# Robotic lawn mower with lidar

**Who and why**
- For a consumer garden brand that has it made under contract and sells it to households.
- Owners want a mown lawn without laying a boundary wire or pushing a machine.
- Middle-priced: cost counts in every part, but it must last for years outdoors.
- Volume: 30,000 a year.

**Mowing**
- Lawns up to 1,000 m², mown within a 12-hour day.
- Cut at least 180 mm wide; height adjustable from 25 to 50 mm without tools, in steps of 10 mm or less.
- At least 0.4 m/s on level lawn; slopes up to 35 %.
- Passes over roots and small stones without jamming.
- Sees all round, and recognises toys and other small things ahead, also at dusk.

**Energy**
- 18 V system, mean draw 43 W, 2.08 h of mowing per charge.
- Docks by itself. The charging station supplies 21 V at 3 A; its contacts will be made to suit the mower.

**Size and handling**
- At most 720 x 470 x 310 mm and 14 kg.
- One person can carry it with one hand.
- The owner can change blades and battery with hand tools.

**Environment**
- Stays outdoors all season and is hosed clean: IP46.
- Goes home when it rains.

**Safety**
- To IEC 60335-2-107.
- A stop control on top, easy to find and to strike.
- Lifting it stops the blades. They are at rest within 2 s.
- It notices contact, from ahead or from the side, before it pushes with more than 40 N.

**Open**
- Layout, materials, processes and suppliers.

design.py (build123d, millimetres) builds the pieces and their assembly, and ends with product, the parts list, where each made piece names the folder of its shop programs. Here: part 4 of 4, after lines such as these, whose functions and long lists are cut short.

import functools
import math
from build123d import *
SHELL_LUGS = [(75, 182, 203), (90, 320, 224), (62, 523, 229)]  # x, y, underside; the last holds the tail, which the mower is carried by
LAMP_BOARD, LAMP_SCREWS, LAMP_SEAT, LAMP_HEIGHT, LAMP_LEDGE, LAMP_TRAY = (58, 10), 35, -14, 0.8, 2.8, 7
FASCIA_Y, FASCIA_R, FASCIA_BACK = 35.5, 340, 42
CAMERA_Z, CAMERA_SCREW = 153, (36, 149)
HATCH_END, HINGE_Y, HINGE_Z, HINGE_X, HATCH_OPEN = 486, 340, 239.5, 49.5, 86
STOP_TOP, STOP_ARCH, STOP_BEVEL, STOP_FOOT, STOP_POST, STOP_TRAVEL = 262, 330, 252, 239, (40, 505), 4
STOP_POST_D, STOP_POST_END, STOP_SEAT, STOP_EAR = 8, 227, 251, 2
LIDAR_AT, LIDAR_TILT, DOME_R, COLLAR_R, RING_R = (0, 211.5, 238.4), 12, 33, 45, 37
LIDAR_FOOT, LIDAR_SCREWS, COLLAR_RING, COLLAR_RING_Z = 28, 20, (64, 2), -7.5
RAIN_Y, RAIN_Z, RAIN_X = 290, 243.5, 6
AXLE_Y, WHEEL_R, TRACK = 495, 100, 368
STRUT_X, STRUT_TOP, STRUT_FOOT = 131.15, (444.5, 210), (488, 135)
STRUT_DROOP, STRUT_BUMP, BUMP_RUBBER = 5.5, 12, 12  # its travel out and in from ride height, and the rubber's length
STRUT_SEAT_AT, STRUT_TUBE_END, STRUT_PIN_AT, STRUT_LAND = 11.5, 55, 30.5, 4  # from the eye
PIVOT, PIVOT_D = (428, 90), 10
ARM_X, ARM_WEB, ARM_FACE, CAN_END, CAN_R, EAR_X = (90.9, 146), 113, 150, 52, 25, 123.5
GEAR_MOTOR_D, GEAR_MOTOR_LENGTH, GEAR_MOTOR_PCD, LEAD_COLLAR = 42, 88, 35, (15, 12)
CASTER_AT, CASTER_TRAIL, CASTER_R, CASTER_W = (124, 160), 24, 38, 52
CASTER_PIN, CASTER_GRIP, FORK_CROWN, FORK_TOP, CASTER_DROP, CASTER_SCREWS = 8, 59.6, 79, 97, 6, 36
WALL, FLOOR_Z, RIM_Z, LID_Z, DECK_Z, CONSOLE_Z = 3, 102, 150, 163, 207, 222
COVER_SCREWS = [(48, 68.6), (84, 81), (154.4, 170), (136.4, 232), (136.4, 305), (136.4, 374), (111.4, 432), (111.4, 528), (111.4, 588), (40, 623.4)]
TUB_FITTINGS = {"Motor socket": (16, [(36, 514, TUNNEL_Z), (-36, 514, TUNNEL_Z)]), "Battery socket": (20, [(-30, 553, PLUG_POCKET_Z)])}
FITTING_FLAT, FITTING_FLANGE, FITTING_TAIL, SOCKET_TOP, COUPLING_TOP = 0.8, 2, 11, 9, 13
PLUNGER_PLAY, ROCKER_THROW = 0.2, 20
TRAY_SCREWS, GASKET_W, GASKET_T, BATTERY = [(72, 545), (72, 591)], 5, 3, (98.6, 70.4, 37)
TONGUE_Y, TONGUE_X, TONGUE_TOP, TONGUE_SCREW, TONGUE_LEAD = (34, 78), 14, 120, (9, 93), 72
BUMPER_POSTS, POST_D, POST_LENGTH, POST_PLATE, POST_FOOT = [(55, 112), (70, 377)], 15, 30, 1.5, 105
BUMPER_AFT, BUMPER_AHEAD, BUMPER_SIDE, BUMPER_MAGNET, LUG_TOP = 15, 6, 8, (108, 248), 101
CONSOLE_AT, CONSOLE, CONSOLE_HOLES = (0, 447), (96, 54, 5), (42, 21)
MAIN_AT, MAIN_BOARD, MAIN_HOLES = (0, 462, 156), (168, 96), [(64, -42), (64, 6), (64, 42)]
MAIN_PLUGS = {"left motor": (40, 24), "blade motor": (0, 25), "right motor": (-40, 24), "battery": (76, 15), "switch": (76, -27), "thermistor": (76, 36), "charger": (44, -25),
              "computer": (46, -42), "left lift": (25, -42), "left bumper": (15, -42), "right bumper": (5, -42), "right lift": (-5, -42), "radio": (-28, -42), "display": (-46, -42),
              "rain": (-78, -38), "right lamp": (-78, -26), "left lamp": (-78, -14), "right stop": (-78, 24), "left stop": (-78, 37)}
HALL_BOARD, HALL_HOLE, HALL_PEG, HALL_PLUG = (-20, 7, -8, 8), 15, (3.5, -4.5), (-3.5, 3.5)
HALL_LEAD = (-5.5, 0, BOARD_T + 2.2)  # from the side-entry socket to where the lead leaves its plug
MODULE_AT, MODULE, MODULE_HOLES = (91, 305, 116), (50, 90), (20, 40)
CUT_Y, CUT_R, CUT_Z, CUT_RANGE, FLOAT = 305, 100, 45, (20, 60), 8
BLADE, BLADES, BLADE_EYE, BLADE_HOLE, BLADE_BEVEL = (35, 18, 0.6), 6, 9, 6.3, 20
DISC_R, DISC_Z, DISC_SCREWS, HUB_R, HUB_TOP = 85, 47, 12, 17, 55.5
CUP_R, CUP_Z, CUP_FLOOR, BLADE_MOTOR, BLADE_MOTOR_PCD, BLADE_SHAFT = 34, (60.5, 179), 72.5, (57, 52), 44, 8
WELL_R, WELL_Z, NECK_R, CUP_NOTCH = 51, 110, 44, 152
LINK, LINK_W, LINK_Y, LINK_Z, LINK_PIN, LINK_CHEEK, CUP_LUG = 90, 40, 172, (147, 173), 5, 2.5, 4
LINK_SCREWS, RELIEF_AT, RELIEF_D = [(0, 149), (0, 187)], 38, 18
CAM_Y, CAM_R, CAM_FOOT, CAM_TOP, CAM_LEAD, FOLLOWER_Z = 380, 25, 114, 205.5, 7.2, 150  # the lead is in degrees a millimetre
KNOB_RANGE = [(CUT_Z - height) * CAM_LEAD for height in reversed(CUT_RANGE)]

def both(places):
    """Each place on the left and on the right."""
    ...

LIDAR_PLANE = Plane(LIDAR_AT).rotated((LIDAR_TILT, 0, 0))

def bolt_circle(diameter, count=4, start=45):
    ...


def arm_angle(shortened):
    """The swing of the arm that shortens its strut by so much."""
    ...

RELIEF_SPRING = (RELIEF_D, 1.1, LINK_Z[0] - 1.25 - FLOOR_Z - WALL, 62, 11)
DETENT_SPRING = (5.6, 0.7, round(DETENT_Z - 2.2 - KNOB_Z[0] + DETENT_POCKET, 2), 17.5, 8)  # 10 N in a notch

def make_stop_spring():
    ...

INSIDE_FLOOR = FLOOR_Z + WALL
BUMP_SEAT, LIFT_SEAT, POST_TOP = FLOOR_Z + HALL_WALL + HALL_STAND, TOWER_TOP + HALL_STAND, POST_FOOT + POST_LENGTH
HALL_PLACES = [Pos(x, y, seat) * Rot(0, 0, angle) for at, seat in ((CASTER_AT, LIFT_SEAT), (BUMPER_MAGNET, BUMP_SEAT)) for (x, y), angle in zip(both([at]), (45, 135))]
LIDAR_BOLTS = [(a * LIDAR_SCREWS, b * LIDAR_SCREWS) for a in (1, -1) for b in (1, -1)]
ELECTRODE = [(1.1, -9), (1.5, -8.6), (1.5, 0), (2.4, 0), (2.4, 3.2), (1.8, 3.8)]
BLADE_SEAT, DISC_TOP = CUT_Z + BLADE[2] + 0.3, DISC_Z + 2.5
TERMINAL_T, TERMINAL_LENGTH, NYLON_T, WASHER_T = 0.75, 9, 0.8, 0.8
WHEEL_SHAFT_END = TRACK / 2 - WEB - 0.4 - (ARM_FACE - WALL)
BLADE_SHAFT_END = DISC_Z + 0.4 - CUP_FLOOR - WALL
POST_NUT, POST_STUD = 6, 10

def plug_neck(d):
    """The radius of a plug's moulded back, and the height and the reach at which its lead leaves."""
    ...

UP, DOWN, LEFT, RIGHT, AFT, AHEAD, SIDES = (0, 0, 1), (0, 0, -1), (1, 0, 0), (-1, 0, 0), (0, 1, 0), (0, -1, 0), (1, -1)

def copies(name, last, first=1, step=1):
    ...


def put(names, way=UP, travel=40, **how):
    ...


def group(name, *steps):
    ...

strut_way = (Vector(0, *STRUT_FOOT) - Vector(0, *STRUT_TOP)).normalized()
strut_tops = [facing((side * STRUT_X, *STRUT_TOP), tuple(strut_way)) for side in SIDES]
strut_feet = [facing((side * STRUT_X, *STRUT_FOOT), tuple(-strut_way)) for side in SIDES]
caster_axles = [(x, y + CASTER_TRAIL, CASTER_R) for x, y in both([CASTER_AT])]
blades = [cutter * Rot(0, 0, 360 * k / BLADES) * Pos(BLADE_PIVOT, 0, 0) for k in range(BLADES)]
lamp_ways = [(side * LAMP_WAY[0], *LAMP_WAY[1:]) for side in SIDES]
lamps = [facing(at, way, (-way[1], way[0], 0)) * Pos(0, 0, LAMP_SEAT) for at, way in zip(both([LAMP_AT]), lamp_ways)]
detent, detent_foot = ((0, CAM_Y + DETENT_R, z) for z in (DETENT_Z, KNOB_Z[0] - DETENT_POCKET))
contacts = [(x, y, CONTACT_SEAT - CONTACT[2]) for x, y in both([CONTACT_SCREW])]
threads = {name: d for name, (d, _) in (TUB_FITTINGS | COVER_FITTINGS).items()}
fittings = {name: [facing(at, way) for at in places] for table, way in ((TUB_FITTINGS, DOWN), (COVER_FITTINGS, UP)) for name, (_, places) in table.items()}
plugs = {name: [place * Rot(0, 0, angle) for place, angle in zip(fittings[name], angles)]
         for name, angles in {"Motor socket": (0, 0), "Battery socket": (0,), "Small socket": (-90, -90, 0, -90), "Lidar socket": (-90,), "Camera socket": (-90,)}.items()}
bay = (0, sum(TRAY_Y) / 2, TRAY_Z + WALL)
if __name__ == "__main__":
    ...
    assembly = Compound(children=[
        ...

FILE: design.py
        *[Pos(x, y, CONSOLE_Z) * make_stop_spring() for x, y in both([STOP_POST])],  # Stop spring
    ])

    SILVER, ORANGE, GREY, BLACK, GLOSS = "#b4b8bd paint", "#f0581e plastic", "#323336 plastic", "#202124 plastic", "#14171c plastic"

    def made(material, finish, *names, **more):
        return {name: {"folder": name.lower().replace(" ", "_"), "material": material, "finish": finish, **more} for name in names}

    def bought(what, *names, **more):
        return {name: {"bought": what, **more} for name in names}

    def thread(d, pitch, start, end, male=False):
        return {"male": male, "d": d, "pitch": pitch, "from": list(start), "to": list(end)}

    WHEEL_MOTOR = "brushless planetary gear motor 42 mm, 18 V, 25 W, 80:1, 3 N m, Hall encoder, ball and needle bearings"
    BLADE_DRIVE = "brushless motor 57 mm, 18 V, 60 W at the shaft, 4.2 A, 3000 rpm, Hall sensors, two sealed ball bearings"
    BUSH = {"material": "filled pa6 with solid lubricant", "finish": "dark grey plastic"}
    STEEL, A2 = {"material": "mild steel", "finish": "zinc steel"}, {"finish": "stainless steel"}

    POST = "rubber buffer 15 x 30, M4 stud and nut, 45 Shore A, 1.5 N/mm in shear"
    STOP_SWITCH = "plunger switch M12, normally closed with positive opening after 1 of 5 mm, 3 N, 30 V 1 A, IP67, with gasket and plugged lead"
    MAIN_SWITCH = "rocker switch M20, on and off, 24 V DC 20 A, IP66, with gasket and plugged lead"
    CONNECTORS = {"Motor": "M12 Y-coded, 4 poles of 6 A and 4 of 0.5 A", "Battery": "M16, 2 poles of 20 A and 1 of 2 A", "Small": "M8 A-coded, 3 poles of 4 A", "Lidar": "M12 A-coded, 12 poles", "Camera": "M12 A-coded, 8 poles"}
    FITTING = {"material": "PA6", "finish": BLACK}

    def barrel(name):
        return thread(threads[name], 1 if threads[name] == 12 else 1.5, (0, 0, 0), (0, 0, -FITTING_TAIL), True)

    def connector(name, what):
        d = threads[f"{name} socket"]
        coupling = lambda male: thread(d - 4, 1, (0, 0, FITTING_FLANGE + 0.5), (0, 0, SOCKET_TOP), male)
        return {**bought(f"panel socket {what}, IP67, with gasket and plugged lead", f"{name} socket", grams=d - 6, threads=[barrel(f"{name} socket"), coupling(True)], **FITTING),
                **bought(f"moulded plug {what}, IP67, on its lead", f"{name} plug", grams=d - 6, threads=[coupling(False)], **FITTING)}

    pieces = {
        **made("ASA", SILVER, "Top shell", "Left cheek", "Right cheek"),
        **made("ASA", ORANGE, "Left side panel", "Right side panel", "Camera trim", "Lidar ring", "Wheel ring"),
        **made("ASA", GREY, "Fascia", "Camera bezel", "Tail liner", "Rear housing", "Bumper skirt", "Wheel cover"),
        **made("ASA", BLACK, "Left side liner", "Right side liner", "Charging tongue"),
        **made("ASA", "#e22b34 plastic", "Stop bar"),
        **made("PC", GLOSS, "Top panel", "Hatch"),
        **made("ASA", GLOSS, "Lidar collar"),
        **made("PC", "#eef1f5 plastic", "Left lens", "Right lens"),
        **made("PC", "clear", "Lamp tray"),
        **made("PP-GF30", BLACK, "Tub", "Chassis cover", "Motor cup", "Bellows ring", "Blade guard"),
        **made("aluminium A380", "#2a2b2d paint", "Battery tray"),
        **made("PP-GF30", "#c8241e plastic", "Rim"),
        **made("PA6-GF30", BLACK, "Left arm", "Right arm", "Caster fork", "Caster sleeve", "Deck link", "Cutting disc"),
        **made("PP", BLACK, "Caster wheel half"),
        **made("acetal (POM)", BLACK, "Height cam"),
        **made("acetal (POM)", ORANGE, "Height knob"),
        **made("rubber EPDM", "black rubber", "Tyre", "Bellows", "Motor cap", "Bump rubber"),
        **made("foam", "black foam", "Tray gasket"),
        **made("silicone", "black rubber", "Cover seal"),
        **made("sintered steel", "blackened steel", "Wheel hub"),
        **made("stainless steel 303", "stainless steel", "Pivot shaft"),
        **made("aluminium 6061-T6", "aluminium", "Strut body"),
        **made("aluminium 6061-T6", "aluminium", "Disc hub", threads=[thread(4, 0.7, (u, v, DISC_TOP), (u, v, HUB_TOP)) for u, v in bolt_circle(2 * DISC_SCREWS, 3, 0)]),
        **made("galvanised steel DX51D", "zinc steel", "Link bracket", "Lidar bracket", "Pivot strap"),
        **made("structural steel S355", "zinc steel", "Strut bracket"),
        **made("aluminium 5052-H32", "aluminium", "Bumper tie"),
        **made("bolt steel 23MnB4", "zinc steel", "Strut bolt"),
        **made("stainless steel 304", "stainless steel", "Strut rod", "Blade screw", "Link pin", "Rain electrode", "Charging contact", "Relief spring", "Stop spring", "Detent spring"),
        **made("stainless steel 304", "stainless steel", "Caster stem", "Caster axle", folder="caster_pin"),
        **made("spring steel", "#f0581e paint", "Suspension spring"),
        **made("stainless steel 420", "stainless steel", "Blade"),
        **made("FR4", "green", "Main board", "Hall board", "Lamp board"),

        **bought("TAPPING 3.9x13", "Cover screw", "Tray screw", "Tongue screw", "Strap screw", "Strut bracket screw", "Sleeve screw", "Link bracket screw", "Ring screw", "Knob screw", "Guard screw", "Tie screw",
                 "Lidar bracket screw", "Rear housing screw", "Shell screw"),
        **bought("TAPPING 2.9x9.5", "Main board screw", "Module screw", "Hall board screw", "Lamp screw", "Side panel screw", "Camera screw", "Trim screw", "Display screw", "Striker screw"),
        **bought("TAPPING 2.9x9.5 A2", "Contact screw", **A2), **bought("ISO7380 M4x12 nylon patch", "Front post screw", **A2), **bought("ISO7380 M4x16 nylon patch", "Rear post screw", **A2),
        **bought("ISO7380 M4x12 thread lock", "Wheel motor screw", "Blade motor screw", **A2), **bought("ISO7380 M4x8 thread lock", "Hub screw", "Disc screw", **A2),
        **bought("ISO7380 M6x16 thread lock", "Wheel screw", **A2), **bought("ISO7380 M3x6 nylon patch", "Lidar screw", **A2),
        **bought("large or penny washer ISO7093 M4, 12 x 1, zinc steel", "Hub washer", grams=0.77, **STEEL),
        **bought("large or penny washer ISO7093 M6, 18 x 1.6, zinc steel", "Wheel washer", grams=2.79, **STEEL),
        **bought("ISO7089 M12", "Cam washer"), **bought("CLINCH M5", "Clinch nut"), **bought("INSERT M5x8", "Arm insert"), **bought("INSERT M4x6", "Blade insert"),
        **bought("INSERT M4x8", "Post insert"), **bought("ISO7089 M4", "Blade motor washer", **A2), **bought("ISO7089 M5", "Strut washer", **A2),
        **bought("DIN6799 8", "Pivot clip", **A2), **bought("DIN6799 7", "Stem clip", "Axle clip", **A2), **bought("DIN6799 4", "Link clip"),
        **bought("ORING 18x2", "Knob O-ring"), **bought("ORING 50x1.5", "Motor O-ring"), **bought("ORING 64x2", "Collar O-ring"), **bought("NYLON M4", "Sealing washer", "Knob washer"),
        **bought("BALL 6", "Detent ball", **A2), **bought("crimp ring terminal M3, bare, 0.5-1.5 mm2", "Ring terminal", material="copper, tinned", finish="tin", grams=0.42),
        **bought("slotted spring pin ISO 8752 3 x 16, heavy duty, 6.32 kN", "Strut pin", material="spring steel", finish="zinc steel", grams=0.53, flexible=True),
        **bought("slotted spring pin ISO 13337 3 x 10, light duty, 3.5 kN", "Hinge pin", material="spring steel", finish="zinc steel", grams=0.19, flexible=True),
        **bought("MAGNET 8x3", "Lift magnet"), **bought("MAGNET 5x3", "Bumper magnet", "Hatch magnet"),
        **bought(POST, "Bumper post head", grams=2.9, threads=[thread(4, 0.7, (0, 0, POST_LENGTH), (0, 0, POST_LENGTH + POST_STUD), True)], **STEEL),
        **bought(POST, "Bumper post rubber", material="rubber", finish="black rubber", grams=5.2),
        **bought(POST, "Bumper post foot", grams=3, threads=[thread(4, 0.7, (0, 0, 0), (0, 0, POST_NUT))], **STEEL),
        **bought("BEARING 608 2RS stainless", "Caster bearing outer ring", "Caster bearing inner ring", **A2),
        **bought("spacer ring 8.1 x 12 x 1.5, stainless", "Caster spacer", material="stainless steel 304", grams=0.73, **A2),
        **bought(STOP_SWITCH, "Stop switch", grams=6, threads=[barrel("Stop switch")], **FITTING), **bought(STOP_SWITCH, "Stop switch plunger", grams=0.5, **FITTING),
        **bought(MAIN_SWITCH, "Main switch", grams=9, threads=[barrel("Main switch")], **FITTING), **bought(MAIN_SWITCH, "Main switch rocker", grams=1.5, **FITTING),
        **{piece: words for name, what in CONNECTORS.items() for piece, words in connector(name, what).items()},
        **{name: {"bought": f"panel nut M{d} x {pitch}, brass, nickel-plated", "material": "brass C360", "finish": "nickel", "grams": grams, "threads": [thread(d, pitch, (0, 0, -WALL), (0, 0, -WALL - 3))]}
           for name, d, pitch, grams in (("Small panel nut", 12, 1, 2.1), ("Panel nut", 16, 1.5, 2.8), ("Large panel nut", 20, 1.5, 3.7))},
        **bought("two-part polyurethane potting resin", "Lamp potting", material="resin", finish=BLACK, grams=1.5),
        **bought("flanged plain bush 10 x 12 x 10, flange 18, plastic", "Arm bush", grams=0.71, **BUSH),
        **bought("flanged plain bush 8 x 10 x 7.5, flange 15, plastic", "Caster bush", grams=0.45, **BUSH),
        **bought("rotary shaft seal 12 x 22 x 7, type A, nbr", "Shaft seal", material="rubber", finish="black rubber", grams=4.1),
        **bought("weldable membrane vent 12.7 mm on a PP backing, IP67", "Vent", material="PP", finish=BLACK, grams=0.1),
        **bought("self-adhesive foam pad 70 x 24 x 3", "Battery pad", material="foam", finish="black foam", grams=0.6),
        **bought(WHEEL_MOTOR, "Wheel motor", grams=620, threads=[thread(4, 0.7, (u, v, 0), (u, v, -11)) for u, v in bolt_circle(GEAR_MOTOR_PCD)], **STEEL),
        **bought(WHEEL_MOTOR, "Wheel motor shaft", grams=42, threads=[thread(6, 1, (0, 0, WHEEL_SHAFT_END), (0, 0, WHEEL_SHAFT_END - 15))], **STEEL),
        **bought(BLADE_DRIVE, "Blade motor", grams=470, material="mild steel", finish="aluminium", threads=[thread(4, 0.7, (u, v, 0), (u, v, 9)) for u, v in bolt_circle(BLADE_MOTOR_PCD)]),
        **bought(BLADE_DRIVE, "Blade motor shaft", grams=20, threads=[thread(4, 0.7, (0, 0, BLADE_SHAFT_END), (0, 0, BLADE_SHAFT_END + 10))], **STEEL),
        **bought("3D lidar, 360 degrees, domed, 12 V, 6.5 W", "Lidar", material="PC", finish="#10151f plastic", grams=265, threads=[thread(3, 0.5, (u, v, -LIDAR_FOOT), (u, v, 8 - LIDAR_FOOT)) for u, v in LIDAR_BOLTS]),
        **bought("sealed wide-angle camera module, 5 V, 1 W", "Camera", material="PC", finish=GLOSS, grams=25),
        **bought("navigation computer module, 10 TOPS, 12 to 24 V, 8 W, with heat sink and supplies for lidar and camera", "Computer", material="aluminium", finish="aluminium", grams=130),
        **bought("radio module, 4G, Wi-Fi, Bluetooth and GNSS, with antennas, 5 V, 2 W", "Radio module", material="FR4", finish="green", grams=45),
        **bought("LCD with four sealed keys, START on a contact of its own, and a gasket, 5 V, 0.3 W", "Display and keypad", material="PC", finish=BLACK, grams=35),
        **bought("lithium-ion battery pack 5S2P, 18 V, 6 Ah, with 25 A BMS protection, fuse and thermistor", "Battery", material="ABS", finish="blue plastic", grams=700),
    }

    bodies = {"frame": ["Tub-1"], "hatch": ["Hatch-1", *copies("Hatch magnet", 2)], "stop bar": ["Stop bar-1"], "main switch": ["Main switch rocker-1"],
              "bumper": ["Bumper skirt-1", "Bumper tie-1", *copies("Bumper post foot", 4), *(name for kind in ("Bumper magnet", "Tie screw", "Front post screw", "Rear post screw") for name in copies(kind, 2))],
              "knob": ["Height knob-1", "Height cam-1", "Knob washer-1", "Knob screw-1", "Cam washer-1"], "detent ball": ["Detent ball-1"], "lower link": ["Deck link-1"], "upper link": ["Deck link-2"],
              "deck": ["Motor cup-1", "Bellows-1", "Blade guard-1", "Motor O-ring-1", "Blade motor-1", *copies("Blade motor washer", 4), *copies("Blade motor screw", 4), *copies("Guard screw", 3),
                       *copies("Link pin", 4, 3), *copies("Link clip", 4, 3)],
              "disc": ["Blade motor shaft-1", "Disc hub-1", "Hub washer-1", "Hub screw-1", "Cutting disc-1", *copies("Disc screw", 3), *copies("Blade insert", BLADES), *copies("Blade screw", BLADES)],
              **{f"blade {k}": [f"Blade-{k}"] for k in range(1, BLADES + 1)}}

    joins = [*([name, "Tub-1", "press"] for name in copies("Post insert", 4)),
             ["Vent-1", "Chassis cover-1", "weld"], ["Battery pad-1", "Battery-1", "glue"],
             ["Bellows-1", "Tub-1", "press"], ["Bellows-1", "Motor cup-1", "press"],  # the cuffs are stretched on, then squeezed by the ring and the guard
             ["Collar O-ring-1", "Lidar-1", "press"], ["Lidar collar-1", "Collar O-ring-1", "press"], ["Lidar ring-1", "Lidar collar-1", "glue"], ["Camera trim-1", "Camera bezel-1", "glue"], ["Top panel-1", "Top shell-1", "snap"],
             *([name, "Cutting disc-1", "press"] for name in copies("Blade insert", BLADES))]  # the knurled inserts, here, in the arms and in the tub, are set hot

    def joint(name, kind, on, at, axis, moves=None, **more):
        return {"name": name, "type": kind, "on": on, "moves": moves or name, "at": list(at), "axis": list(axis), **more}

    def link_angle(cutting_height):
        return round(math.degrees(math.asin((cutting_height - CUT_Z) / LINK)), 1)

    # The knob's cam carries the deck from 20 to 60 cutting height; the deck only lies on it, and floats up over stones and roots.
    link_range = [link_angle(CUT_RANGE[0]), link_angle(CUT_RANGE[1] + FLOAT)]
    swing = [arm_angle(-STRUT_DROOP), arm_angle(STRUT_BUMP)]
    sway = math.floor(100 * math.degrees(BUMPER_SIDE / (AXLE_Y - BUMPER_POSTS[0][1]))) / 100
    bumper_range = {"slide": [-BUMPER_AHEAD, BUMPER_AFT], "turn": [-sway, sway]}
    joints = [joint("cutting disc", "hinge", "deck", (0, CUT_Y, DISC_Z), UP, "disc"),
              *(joint(f"blade {k}", "hinge", "disc", (place * Pos(0, 0, CUT_Z)).position, UP, holds_by="load") for k, place in enumerate(blades, 1)),
              joint("height knob", "hinge", "frame", (0, CAM_Y, CONSOLE_Z), UP, "knob", range=KNOB_RANGE, after={"deck lift": link_angle(CUT_RANGE[1])}, holds_by=["Detent ball-1", "Height knob-1"]),
              joint("detent", "slide", "frame", detent, DOWN, "detent ball", range=[0, 1.7]),
              joint("deck lift", "hinge", "frame", (0, LINK_Y, LINK_Z[0]), LEFT, "lower link", range=link_range, after={"height knob": KNOB_RANGE[1]}),
              joint("upper link", "hinge", "frame", (0, LINK_Y, LINK_Z[1]), LEFT),
              joint("deck", "hinge", "lower link", (0, LINK_Y + LINK, LINK_Z[0]), LEFT),
              joint("bumper", "turn-slide", "frame", (0, AXLE_Y, POST_FOOT), AFT, about=UP, range=bumper_range),
              joint("main switch", "hinge", "frame", fittings["Main switch"][0].position, LEFT, range=[0, ROCKER_THROW], holds_by=["Main switch rocker-1", "Main switch-1"]),
              joint("hatch", "hinge", "frame", (0, HINGE_Y, HINGE_Z), LEFT, range=[0, HATCH_OPEN], holds_by="hand"),  # shut, two magnets hold it; open, it leans past its balance on the stop
              joint("stop bar", "slide", "frame", (0, STOP_POST[1], STOP_FOOT), DOWN, range=[0, STOP_TRAVEL])]
    stops = [{"joint": "height knob", "at": end, "between": ["Height knob-1", "Chassis cover-1"]} for end in KNOB_RANGE]
    stops += [*({"joint": "deck lift", "at": end, "between": ["Motor cup-1", name]} for end, name in zip(link_range, ("Height cam-1", "Chassis cover-1"))),
              *({"joint": "bumper.slide", "at": end, "between": ["Bumper post foot-1", "Tub-1"]} for end in bumper_range["slide"]),
              {"joint": "hatch", "at": 0, "between": ["Hatch magnet-1", "Striker screw-1"]}, {"joint": "hatch", "at": HATCH_OPEN, "between": ["Hatch-1", "Chassis cover-1"]},
              {"joint": "stop bar", "at": 0, "between": ["Stop bar-1", "Top panel-1"]}, {"joint": "stop bar", "at": STOP_TRAVEL, "between": ["Stop bar-1", "Chassis cover-1"]}]
    loops = [{"between": ["upper link", "deck"], "at": [0, LINK_Y + LINK, LINK_Z[1]], "axis": LEFT}]
    springs = [{"copy": "Relief spring-1", "from": ["frame", [0, LINK_Y + RELIEF_AT, INSIDE_FLOOR]], "to": ["lower link", [0, LINK_Y + RELIEF_AT, INSIDE_FLOOR + RELIEF_SPRING[2]]]},
               {"copy": "Detent spring-1", "from": ["frame", list(detent_foot)], "to": ["detent ball", [*detent[:2], detent_foot[2] + DETENT_SPRING[2]]]},
               *({"copy": f"Bumper post rubber-{k}", "from": ["frame", [x, y, POST_TOP - POST_PLATE]], "to": ["bumper", [x, y, POST_FOOT + POST_PLATE]]} for k, (x, y) in enumerate(both(BUMPER_POSTS), 1))]
    followers = [{"joint": "detent", "between": ["Detent ball-1", "Height knob-1"], "toward": -1}]
    drives = [{"joint": "cutting disc", "by": ["Blade motor-1", "Blade motor shaft-1"], "rated": 0.19, "peak": 0.45, "speed": 18000}]

    sides = []  # the steps that fit each side's suspension, wheel and caster
    for n, (side, hand) in enumerate(zip(SIDES, ("left", "right")), 1):
        Hand, out, within, behind = hand.capitalize(), (side, 0, 0), (-side, 0, 0), -Vector(lamp_ways[n - 1])
        one = lambda *names: [f"{name}-{n}" for name in names]
        each = lambda name, count: copies(name, 2 * count, n, 2)
        arm, (top, foot) = f"{Hand} arm-1", (place[n - 1] * Pos(0, 0, STRUT_SEAT_AT) for place in (strut_tops, strut_feet))
        bodies |= {f"{hand} arm": [arm, *one("Arm insert", "Wheel motor", "Shaft seal", "Motor cap"), *each("Arm bush", 2), *each("Sealing washer", 4), *each("Wheel motor screw", 4), f"Strut washer-{n + 2}", f"Strut bolt-{n + 2}"],
                   f"{hand} wheel": one("Wheel motor shaft", "Wheel hub", "Rim", "Tyre", "Wheel washer", "Wheel screw", "Wheel cover", "Wheel ring"),
                   f"{hand} strut": one("Strut body", "Strut pin", "Suspension spring"), f"{hand} strut rod": one("Strut rod", "Bump rubber"), f"{hand} stop switch": one("Stop switch plunger"),
                   f"{hand} caster": [*one("Caster fork", "Caster stem", "Caster axle", "Stem clip", "Axle clip", "Lift magnet"), *each("Caster bearing inner ring", 2), *each("Caster spacer", 2)],
                   f"{hand} caster wheel": [*each("Caster wheel half", 2), *each("Caster bearing outer ring", 2)]}
        joins += [*([name, arm, "press"] for name in (*each("Arm bush", 2), *one("Arm insert", "Shaft seal"))), [f"Motor cap-{n}", arm, "press"],
                  [*one("Tyre", "Rim"), "press"],  # the tyre is stretched on, over the rim's keys, and the wheel cover traps its bead
                  [*one("Wheel cover", "Rim"), "snap"], [*one("Wheel ring", "Wheel cover"), "glue"], [*one("Strut pin", "Strut body"), "press"], [*one("Bump rubber", "Strut rod"), "press"],
                  [*one("Clinch nut", "Strut bracket"), "press"],  # clinched: the sheet flows into its undercut
                  *([name, f"Caster sleeve-{n}", "press"] for name in each("Caster bush", 2)), [*one("Caster stem", "Caster fork"), "press"],
                  [*one("Lift magnet", "Caster stem"), "glue"], [*each("Caster wheel half", 2), "weld"],
                  *([*pair, "press"] for pair in zip(each("Caster bearing outer ring", 2), each("Caster wheel half", 2))),
                  *([name, f"Caster axle-{n}", "glue"] for name in each("Caster bearing inner ring", 2)),  # with retaining compound
                  [*one("Caster axle", "Caster fork"), "press"], [*one("Lamp potting", "Lamp tray"), "glue"], [*one("Lamp potting", "Lamp board"), "glue"],
                  [f"Bumper magnet-{n}", "Bumper skirt-1", "glue"], [f"Hatch magnet-{n}", "Hatch-1", "glue"],
                  [f"Hinge pin-{n}", "Chassis cover-1", "press"],
                  [f"Rain electrode-{n}", "Top panel-1", "glue"], [f"{Hand} lens-1", f"{Hand} cheek-1", "glue"]]
        joints += [joint(f"{hand} suspension", "hinge", "frame", (side * ARM_X[0], *PIVOT), LEFT, f"{hand} arm", range=swing, holds_by="load", lifted=True),
                   joint(f"{hand} wheel", "hinge", f"{hand} arm", (side * TRACK / 2, AXLE_Y, WHEEL_R), LEFT),
                   joint(f"{hand} strut", "hinge", "frame", (side * STRUT_X, *STRUT_TOP), LEFT),
                   joint(f"{hand} strut rod", "slide", f"{hand} strut", (side * STRUT_X, *STRUT_FOOT), -strut_way, range=[-STRUT_DROOP, STRUT_BUMP], lifted=True),
                   joint(f"{hand} stop switch", "slide", "frame", fittings["Stop switch"][n - 1].position, DOWN, range=[0, STOP_TRAVEL]),
                   joint(f"{hand} caster", "turn-slide", "frame", (side * CASTER_AT[0], CASTER_AT[1], FORK_TOP), DOWN, range=[0, CASTER_DROP], lifted=True),
                   joint(f"{hand} caster wheel", "hinge", f"{hand} caster", caster_axles[n - 1], LEFT)]
        stops += [{"joint": f"{hand} suspension", "at": end, "between": one("Strut rod", "Strut pin")} for end in swing]
        followers += [{"joint": f"{hand} stop switch", "between": [f"Stop switch plunger-{n}", "Stop bar-1"], "toward": -1}]
        loops += [{"between": [f"{hand} strut rod", f"{hand} arm"], "at": [side * STRUT_X, *STRUT_FOOT], "axis": LEFT}]
        springs += [{"copy": f"Suspension spring-{n}", "from": [f"{hand} strut", list(top.position)], "to": [f"{hand} strut rod", list(foot.position)]},
                    {"copy": f"Stop spring-{n}", **{end: [body, [side * STOP_POST[0], STOP_POST[1], z]] for end, body, z in (("from", "frame", CONSOLE_Z), ("to", "stop bar", STOP_SEAT))}}]
        drives += [{"joint": f"{hand} wheel", "by": one("Wheel motor", "Wheel motor shaft"), "rated": 3, "peak": 6, "speed": 258}]
        sides.append({
            "caster": [group(f"{hand} caster wheel", put(f"Caster wheel half-{n}"), put(f"Caster wheel half-{n + 2}", RIGHT),
                             *(put([f"Caster bearing {ring} ring-{k}" for ring in ("outer", "inner")], way) for k, way in ((n, LEFT), (n + 2, RIGHT))), put(f"Caster spacer-{n}", LEFT), put(f"Caster spacer-{n + 2}", RIGHT)),
                       group(f"{hand} sleeve", put(one("Caster sleeve")), put(f"Caster bush-{n}", DOWN), put(f"Caster bush-{n + 2}")),
                       group(f"{hand} caster", put(one("Caster fork")), put(one("Caster stem"), DOWN, 70), put(f"@{hand} caster wheel", DOWN, 60), put(one("Caster axle"), LEFT, 70), put(one("Axle clip"), AHEAD, 15),
                             put(f"@{hand} sleeve", UP, 50), put(one("Stem clip"), RIGHT, 15), put(one("Lift magnet"))),
                       put(f"@{hand} caster", DOWN, 60), put(each("Sleeve screw", 2), DOWN)],
            "arm": [group(f"{hand} arm", put(arm), put(f"Arm bush-{n}", within), put([f"Arm bush-{n + 2}", *one("Arm insert", "Shaft seal")], out), put(one("Wheel motor", "Wheel motor shaft"), within, 140),
                          put(each("Sealing washer", 4), out), put(each("Wheel motor screw", 4), out), put(one("Motor cap"), within)),
                    put(f"@{hand} arm", out, 110), put(one("Pivot clip"), DOWN if side > 0 else UP, 20), put(one("Motor plug"), DOWN)],
            "strut": [group(f"{hand} strut bracket", put(one("Strut bracket")), put(one("Clinch nut"), within)), put(f"@{hand} strut bracket"), put(each("Strut bracket screw", 2)),
                      group(f"{hand} strut rod", put(one("Strut rod")), put(one("Bump rubber"), -strut_way, 60)),
                      group(f"{hand} strut", put(one("Strut body")), put(one("Suspension spring"), strut_way, 60), put(f"@{hand} strut rod", strut_way, 70), put(one("Strut pin"), out)),
                      put(each("Strut washer", 2), out), put(f"@{hand} strut", out), put(each("Strut bolt", 2), out)],
            "wheel": [group(f"{hand} wheel", put(one("Rim")), put(one("Tyre"), out, 60)), put(one("Wheel hub"), out), put(f"@{hand} wheel", out, 70), put(one("Wheel washer"), out), put(one("Wheel screw"), out),
                      put(one("Wheel cover"), out), put(one("Wheel ring"), out)],
            "trim": [group(f"{hand} lamp", put(one("Lamp tray")), put(one("Lamp board"), behind, 20), {"put": one("Lamp potting"), "in_place": "poured"}),
                     group(f"{hand} cheek", put(f"{Hand} cheek-1"), put(f"{Hand} lens-1", behind, 20), put(f"@{hand} lamp", behind, 20), put(each("Lamp screw", 2), behind, 20)),
                     group(f"{hand} side", put(f"{Hand} side liner-1"), put(f"{Hand} side panel-1", out), put(each("Side panel screw", 3), within)),
                     put(f"@{hand} side", DOWN, 120), put(f"@{hand} cheek", lamp_ways[n - 1], 80)]})
    on_both_sides = lambda what: [step for steps in sides for step in steps[what]]

    # All that lies inside is plugged before the cover closes; its leads let the cover be held 100 above the tub. What is fitted later plugs in from outside.
    order = [
        put("Tub-1"), put([*copies("Post insert", 4), *copies("Motor socket", 2), "Battery socket-1"], DOWN, 60), put([*copies("Panel nut", 2), "Large panel nut-1"]),
        put("Pivot shaft-1", DOWN), put(copies("Pivot strap", 2), DOWN), put(copies("Strap screw", 4), DOWN),
        put("Height cam-1", UP, 110), put("Cam washer-1"), put("Relief spring-1", UP, 60),
        group("deck", put("Motor cup-1"), put("Motor O-ring-1", UP, 130), put(["Blade motor-1", "Blade motor shaft-1"], UP, 140), put(copies("Blade motor washer", 4), DOWN), put(copies("Blade motor screw", 4), DOWN),
              put(copies("Deck link", 2), AHEAD), put("Link bracket-1", AHEAD), put(copies("Link pin", 4), LEFT, 55), put(copies("Link clip", 4), UP, 15)),
        put("@deck", UP, 150), put(copies("Link bracket screw", 2), UP, 80),
        put("Bellows-1", DOWN, 60), put("Bellows ring-1", DOWN, 60), put(copies("Ring screw", 4), DOWN),
        put(["Main board-1", "Computer-1", "Radio module-1", *copies("Hall board", 4)], UP, 70), put([*copies("Main board screw", 6), *copies("Module screw", 8), *copies("Hall board screw", 4)], UP, 70),
        put("Cover seal-1"),
        group("cover", put("Chassis cover-1"), put([*copies("Small socket", 4), "Lidar socket-1", "Camera socket-1", "Vent-1", "Display and keypad-1", "Knob O-ring-1"]),
              *(put([f"Stop switch-{n}", f"Stop switch plunger-{n}"]) for n in (1, 2)), put(["Main switch-1", "Main switch rocker-1"]), put([*copies("Display screw", 4), *copies("Striker screw", 2)]),
              put([*copies("Small panel nut", 6), *copies("Panel nut", 4, 3), "Large panel nut-2"], DOWN, 80)),
        put("@cover", UP, 90), put(copies("Cover screw", 2 * len(COVER_SCREWS)), UP, 80),
        put("Detent spring-1"), put("Detent ball-1"), put("Height knob-1"), put("Knob washer-1"), put("Knob screw-1"),
        *on_both_sides("arm"), *on_both_sides("strut"), *on_both_sides("caster"),
        group("battery", put("Battery tray-1"), put("Battery-1", UP, 50), put("Battery pad-1")), put(["Tray gasket-1", "Battery plug-1"], DOWN), put("@battery", DOWN, 50), put(copies("Tray screw", 4), DOWN, 60),
        put("Rear housing-1", AFT, 140), put(copies("Rear housing screw", 4)),
        group("tongue", put("Charging tongue-1"), put(copies("Charging contact", 2), DOWN), put(copies("Ring terminal", 2), DOWN), put(copies("Contact screw", 2), DOWN)),
        put("@tongue", DOWN, 40), put(copies("Tongue screw", 2), DOWN), put("Small plug-4"),
        group("lidar", put("Lidar bracket-1"), put("Lidar-1", LIDAR_PLANE.z_dir), put(copies("Lidar screw", 4), -LIDAR_PLANE.z_dir), put("Collar O-ring-1", LIDAR_PLANE.z_dir, 60)),
        put("@lidar"), put([*copies("Lidar bracket screw", 4), "Lidar plug-1"], UP, 70),
        group("hatch", put("Hatch-1"), put(copies("Hatch magnet", 2), DOWN)), put("@hatch"), put("Hinge pin-1", LEFT, 15), put("Hinge pin-2", RIGHT, 15),
        group("camera", put("Fascia-1"), put("Camera bezel-1", AHEAD), put("Camera trim-1", AHEAD), put("Camera-1", AFT), put(copies("Camera screw", 2), AFT)),
        group("shell", put("Top shell-1"), put("Tail liner-1", DOWN, 70), *on_both_sides("trim"), put("@camera", DOWN, 80), put(copies("Trim screw", 14), DOWN, 70)),
        put("@shell", UP, 200), put([*copies("Shell screw", 2 * len(SHELL_LUGS)), *copies("Small plug", 3), "Camera plug-1"], UP, 50),
        put(copies("Stop spring", 2)), put("Stop bar-1"),
        group("top panel", put("Top panel-1"), put(copies("Rain electrode", 2))), put("@top panel", UP, 80),
        put("Lidar collar-1", LIDAR_PLANE.z_dir, 60), put("Lidar ring-1", LIDAR_PLANE.z_dir, 50),
        *(put([f"Bumper post {part}-{k}" for part in ("head", "rubber", "foot")], DOWN, 50) for k in range(1, 5)),
        group("bumper", put("Bumper skirt-1"), put(copies("Bumper magnet", 2)), put("Bumper tie-1", DOWN, 60), put(copies("Tie screw", 2), DOWN)), put("@bumper", DOWN, 130),
        put([*copies("Front post screw", 2), *copies("Rear post screw", 2)], DOWN), put("Blade guard-1", DOWN, 70), put(copies("Guard screw", 3), DOWN),
        *on_both_sides("wheel"),
        put("Disc hub-1", DOWN), put("Hub washer-1", DOWN), put("Hub screw-1", DOWN),
        group("disc", put("Cutting disc-1"), put(copies("Blade insert", BLADES), DOWN), put(copies("Blade", BLADES), DOWN), put(copies("Blade screw", BLADES), DOWN)),
        put("@disc", DOWN), put(copies("Disc screw", 3), DOWN)]

    def cable(d, *points, finish="black rubber"):
        """Points are (place), (place, way) or (place, way, body); without a way, the cable runs from the point before toward the next."""
        points = [point if isinstance(point[0], (tuple, Vector)) else (point,) for point in points]
        through = []
        for k, (at, *more) in enumerate(points):
            way = Vector(more[0]) if more and more[0] else Vector(points[k + 1][0]) - Vector(points[k - 1][0])
            through.append([more[1] if len(more) > 1 else "frame", [round(v, 2) for v in at], [round(v, 3) for v in way.normalized()]])
        return {"d": d, "finish": finish, "through": through}

    def header(name):
        return (MAIN_AT[0] + MAIN_PLUGS[name][0], MAIN_AT[1] + MAIN_PLUGS[name][1], MAIN_AT[2] + 9), DOWN

    def module(side, shift, way=DOWN):
        return (side * MODULE_AT[0] + shift, MODULE_AT[1] + 33.5, MODULE_AT[2] + 9), way

    def tail(name, k=0, length=FITTING_TAIL):
        """Where a lead leaves a socket or switch, inside the chassis."""
        frame = Plane(fittings[name][k])
        return frame.from_local_coords((0, 0, -length)), -frame.z_dir

    def plug(name, k=0):
        """Where a lead enters an angled plug."""
        frame, (_, height, reach) = Plane(plugs[name][k]), plug_neck(threads[name])
        return frame.from_local_coords((reach, 0, height)), -frame.x_dir

    rain_fork, charger_fork = ((18, RAIN_Y, 228), LEFT), ((0, TONGUE_LEAD, TONGUE_TOP + 2), UP)  # where a lead's two cores part
    RED = "red rubber"
    # Each wheel motor's lead hangs in a loop of 132 under the keel, higher than the battery tray, and bends on 15 at the least over the arm's whole swing
    MOTOR_LOOP = [((21, 491, 95), (-0.9, -0.2, -0.4)), ((4, 494, 78), (-0.2, 0.5, -0.8)), ((14, 512, 65), (0.8, 0.6, 0.1)), ((31, 517, 82), (0.4, -0.1, 0.9))]

    # Supply: the 18 V 6 Ah pack (25 A BMS, thermistor) feeds the main board by its own plug, 2.5 mm2 twin leads, an XT60 plug and a 20 A fuse; then all passes the main switch under the hatch.
    #   The dock charges it at 21 V, 3 A through the contacts, a 5 A fuse and a diode, on the pack's side of the switch.
    # Rails: 18 V, 8.3 A rated and 17.1 A peak, to the three motor bridges and, fused at 2 A, to the computer, which feeds lidar (12 V, 0.6 A) and camera; 5 V, 1.5 A from the main board's converter,
    #   to radio, display, the motors' Hall encoders and, by a high-side switch behind a resettable 0.35 A fuse, the lamps; 3.3 V, 0.1 A, to the safety controller, its inertial sensor and the four Hall boards.
    # Wheel motors (1.4 A, 3 A peak) and blade motor (4.2 A, 9.8 A peak): a three-phase bridge each on the main board, by an 8-core cable that also carries their Hall encoders; they brake electrically.
    # Stop bar: two normally closed switches, a 2-core lead and a plug each. Either switch, a broken core or a reset of the controller clears a latch, which enables all nine half-bridges and holds them low:
    #   the shorted windings stop the disc within a second and brake the wheels. Only the START key sets the latch again, by a wire of its own.
    # Lift (2) and bumper (2): Hall boards, a 3-core lead and a plug each, to the controller. A broken core or a lost magnet reads as lifted or struck.
    # Rain electrodes (push-on sockets on their tails), lamps, display and radio have a plug each. Computer, display and radio: a serial line each.
    cables = [cable(3.6, ((-4, 562, bay[2] + BATTERY[2]), UP), ((14, 564, 121), LEFT), ((31, 565, 121), LEFT), ((43, 553, 117), AHEAD), ((31, 541, 113), RIGHT), plug("Battery socket"), finish=RED),
              cable(3.6, tail("Battery socket"), ((-22, 541, 154), (0.6, -0.8, 0)), ((4, 524, 166), (0.6, -0.4, 0.7)), ((52, 500, 198), (0.8, -0.6, 0)), header("battery"), finish=RED),
              cable(1.8, tail("Battery socket"), ((-26, 540, 152), (0.3, -1, 0.1)), ((-4, 519, 168), (0.7, -0.3, 0.6)), ((58, 508, 186), (1, -0.3, 0)), header("thermistor")),
              cable(3.6, tail("Main switch", 0, FITTING_TAIL + 8), ((54, 376, 186), (0.4, -1, 0)), ((76, 352, 188), LEFT), ((92, 374, 190), AFT), ((80, 414, 192), (-0.2, 1, 0)), header("switch"), finish=RED),
              cable(5, ((14, CUT_Y, CUP_FLOOR + WALL + BLADE_MOTOR[1]), UP, "deck"), ((14, CUT_Y, 140), UP, "deck"), ((CUP_R, CUT_Y, CUP_NOTCH + 7), LEFT, "deck"), ((56, 330, 163), AFT), ((44, 364, 156), AFT),
                    (32, 402, 184), ((10, 462, 196), AFT), header("blade motor")),
              cable(4, (LIDAR_PLANE.from_local_coords((DOME_R + 2, 0, -20)), LEFT), ((50, 231, 223), AFT), plug("Lidar socket")),
              cable(4, tail("Lidar socket"), ((54, 250, 179), AHEAD), ((72, 230, 174), LEFT), ((90, 250, 170), AFT), ((84, 315, 164), AFT), module(1, -8)),
              cable(3, ((-10, FASCIA_BACK + 10, CAMERA_Z + 7.5), UP), ((-20, 72, 179), (-0.5, 1, 0.2)), (-46, 125, 187), ((-60, 177, 199), (0, 1, 0.3)), plug("Camera socket")),
              cable(3, tail("Camera socket"), ((-46, 250, 179), AHEAD), (-44, 172, 162), ((0, 130, 152), LEFT), (48, 172, 158), ((66, 260, 156), (0.3, 1, 0)), ((88, 318, 154), (0.2, 1, 0)), module(1, 0)),
              cable(4, module(1, 8, UP), ((94, 360, 158), (-0.2, 1, 0.3)), ((58, 402, 184), (-0.4, 1, 0.1)), header("computer")),
              cable(3, module(-1, 0, UP), ((-82, 360, 156), (0.5, 1, 0.4)), ((-38, 404, 184), (0.5, 1, 0)), header("radio")),
              cable(3, ((0, CONSOLE_AT[1], CONSOLE_Z), DOWN), ((-6, 466, 203), AFT), ((-32, 494, 203), RIGHT), ((-56, 468, 202), AHEAD), ((-48, 438, 192), (0.1, -1, -0.4)), header("display")),
              cable(3, tail("Stop switch"), ((14, 488, 190), AHEAD), ((-16, 438, 194), RIGHT), ((-72, 478, 194), (-0.3, 1, 0)), header("left stop")),
              cable(3, tail("Stop switch", 1), ((-18, 488, 190), AHEAD), ((-42, 450, 184), RIGHT), ((-72, 470, 184), (-0.4, 1, 0)), header("right stop")),
              *(cable(1.5, ((side * RAIN_X, RAIN_Y, RAIN_Z + ELECTRODE[0][1]), DOWN), rain_fork) for side in SIDES),
              cable(3, rain_fork, ((40, RAIN_Y, 230), LEFT), ((50, RAIN_Y + 2, 220), DOWN), ((40, RAIN_Y + 4, 210), RIGHT), ((4, RAIN_Y + 4, 211), RIGHT), plug("Small socket", 2)),
              cable(3, tail("Small socket", 2), ((-54, 306, 176), (-0.2, 1, -0.7)), ((-60, 346, 150), AFT), ((-74, 406, 184), (-0.2, 1, 0)), header("rain")),
              *(cable(1.8, ((x, y + TERMINAL_LENGTH, z - 1.65), AFT), ((0.7 * x, y + 16, z + 5), (-0.04 * x, 0.1, 1)), charger_fork, finish=RED if x > 0 else "black rubber") for x, y, z in contacts),
              cable(4, charger_fork, ((0, 68, 148), UP), ((0, 68, 166), UP), plug("Small socket", 3), finish=RED),
              cable(4, tail("Small socket", 3), ((13, 110, 134), (0.6, 0.8, 0)), ((32, 160, 134), (0.2, 1, 0)), ((50, 280, 132), AFT), ((42, 360, 140), (0, 1, 0.4)), ((44, 418, 186), AFT), header("charger"), finish=RED)]

    for n, (side, hand) in enumerate(zip(SIDES, ("left", "right"))):
        (x, y, z), arm, inboard = TUB_FITTINGS["Motor socket"][1][n], f"{hand} arm", (-side, 0, 0)
        lift, bump = (((HALL_PLACES[k + n] * Pos(*HALL_PLUG) * Pos(*HALL_LEAD)).position, (-side, -1, 0.6)) for k in (0, 2))
        loop = [((side * u, v, w), (side * du, dv, dw)) for (u, v, w), (du, dv, dw) in MOTOR_LOOP]
        cables += [cable(4, ((side * (ARM_FACE - WALL - GEAR_MOTOR_LENGTH - LEAD_COLLAR[1]), AXLE_Y, WHEEL_R), inboard, arm), *loop, ((x, y, z - COUPLING_TOP - plug_neck(threads["Motor socket"])[2]), UP)),
                   cable(4, tail("Motor socket", n), ((x, y + 1, 168), UP), ((side * 38, 500.5, 182), AHEAD), header(f"{hand} motor")),
                   cable(3, ((lamps[n] * Pos(0, LAMP_HEIGHT, 0.4 - LAMP_TRAY)).position, -Vector(lamp_ways[n])), ((side * 102, 120, 171), (0, 1, 0.6)), ((side * 110, 180, 196), (0, 1, 0.3)), (side * 84, 224, 213), ((side * 69, 252, 221), (0, 1, 0.2)),
                         plug("Small socket", n)),
                   cable(3, tail("Small socket", n), ((side * 74, 306, 176), (0, 1, -0.4)), ((side * 72, 350, 168), AFT), *([((34, 412, 202), (-1, 0.3, 0)), ((-60, 430, 200), (-1, 0.7, -0.2))] if side > 0 else [((-82, 416, 190), AFT)]),
                         header(f"{hand} lamp")),
                   cable(3, lift, ((side * 97, 140, 157), inboard), ((side * 80, 164, 155), AFT), ((side * 84, 206, 153), AFT), ((side * 78, 300, 162), AFT), ((side * 46, 388, 174), (-side * 0.6, 1, 0.4)),
                         ((MAIN_PLUGS[f"{hand} lift"][0] + side * 4, 407, 180), (-side * 0.6, 1, 0)), header(f"{hand} lift")),
                   cable(3, bump, ((side * 87, 231, 124), (-side * 0.5, 0, 1)), ((side * 74, 252, 146), (-side * 0.4, 1, 0.2)), ((side * 60, 310, 144), AFT), ((side * 38, 384, 166), (-side * 0.3, 1, 0.6)),
                         ((MAIN_PLUGS[f"{hand} bumper"][0] + side * 5, 408, 188), (-side * 0.6, 1, 0)), header(f"{hand} bumper"))]

    product = {
        "name": "Robotic lawn mower with lidar",
        "yearly": 30000,
        "pieces": pieces, "bodies": bodies, "joins": joins, "joints": joints, "stops": stops, "loops": loops, "springs": springs, "drives": drives, "order": order, "cables": cables,
        "followers": followers, "bends": [[f"Bump rubber-{n}", f"Strut body-{n}"] for n in (1, 2)],
        "slings": [["Bellows-1", "frame", "deck"]],  # a rubber boot that folds between tub and cup
        "rolls": {"along": AHEAD, "wheels": [["left wheel", "Tyre-1"], ["right wheel", "Tyre-2"], ["left caster wheel", *copies("Caster wheel half", 3, 1, 2)], ["right caster wheel", *copies("Caster wheel half", 4, 2, 2)]]},
        "tools": [{"on": "Cutting disc-1", "at": [0, CUT_Y, DISC_Z], "payload_kg": 0}],
        "show": [{"move": {"hatch": 84}, "seconds": 0.7}, {"move": {"height knob": -72, "deck lift": link_angle(55)}, "seconds": 0.7}, {"move": {"hatch": 0}, "seconds": 0.5},
                 {"move": {"cutting disc": -1800, "roll": 450}, "seconds": 1.5, "steady": True, "light": True},
                 *({"move": {"cutting disc": -2160 - 360 * k, "roll": 540 + 90 * k, f"{hand} suspension": angle}, "seconds": 0.3, "steady": True}
                   for k, (hand, angle) in enumerate((("left", 3.5), ("left", 0), ("right", 3.5), ("right", 0)))),
                 {"move": {"cutting disc": -3600, "roll": 822, "bumper.slide": 12}, "seconds": 0.3},
                 {"move": {"cutting disc": -4500, "roll": 610, "bumper.slide": 0, "left caster.turn": 180, "right caster.turn": -180}, "seconds": 0.9},
                 {"move": {"cutting disc": -4860, "bumper.turn": 1}, "seconds": 0.2}, {"move": {"cutting disc": -5040, "bumper.turn": 0, "stop bar": STOP_TRAVEL}, "seconds": 0.2}, {"move": {"stop bar": 0}, "seconds": 0.2}],
        "spec": {"size": [637.5, 421.6, 274.3], "grams": 12200, "volts": 18, "watts": 43, "run_hours": 2.08, "ip": 46, "use": "outdoor"},
    }
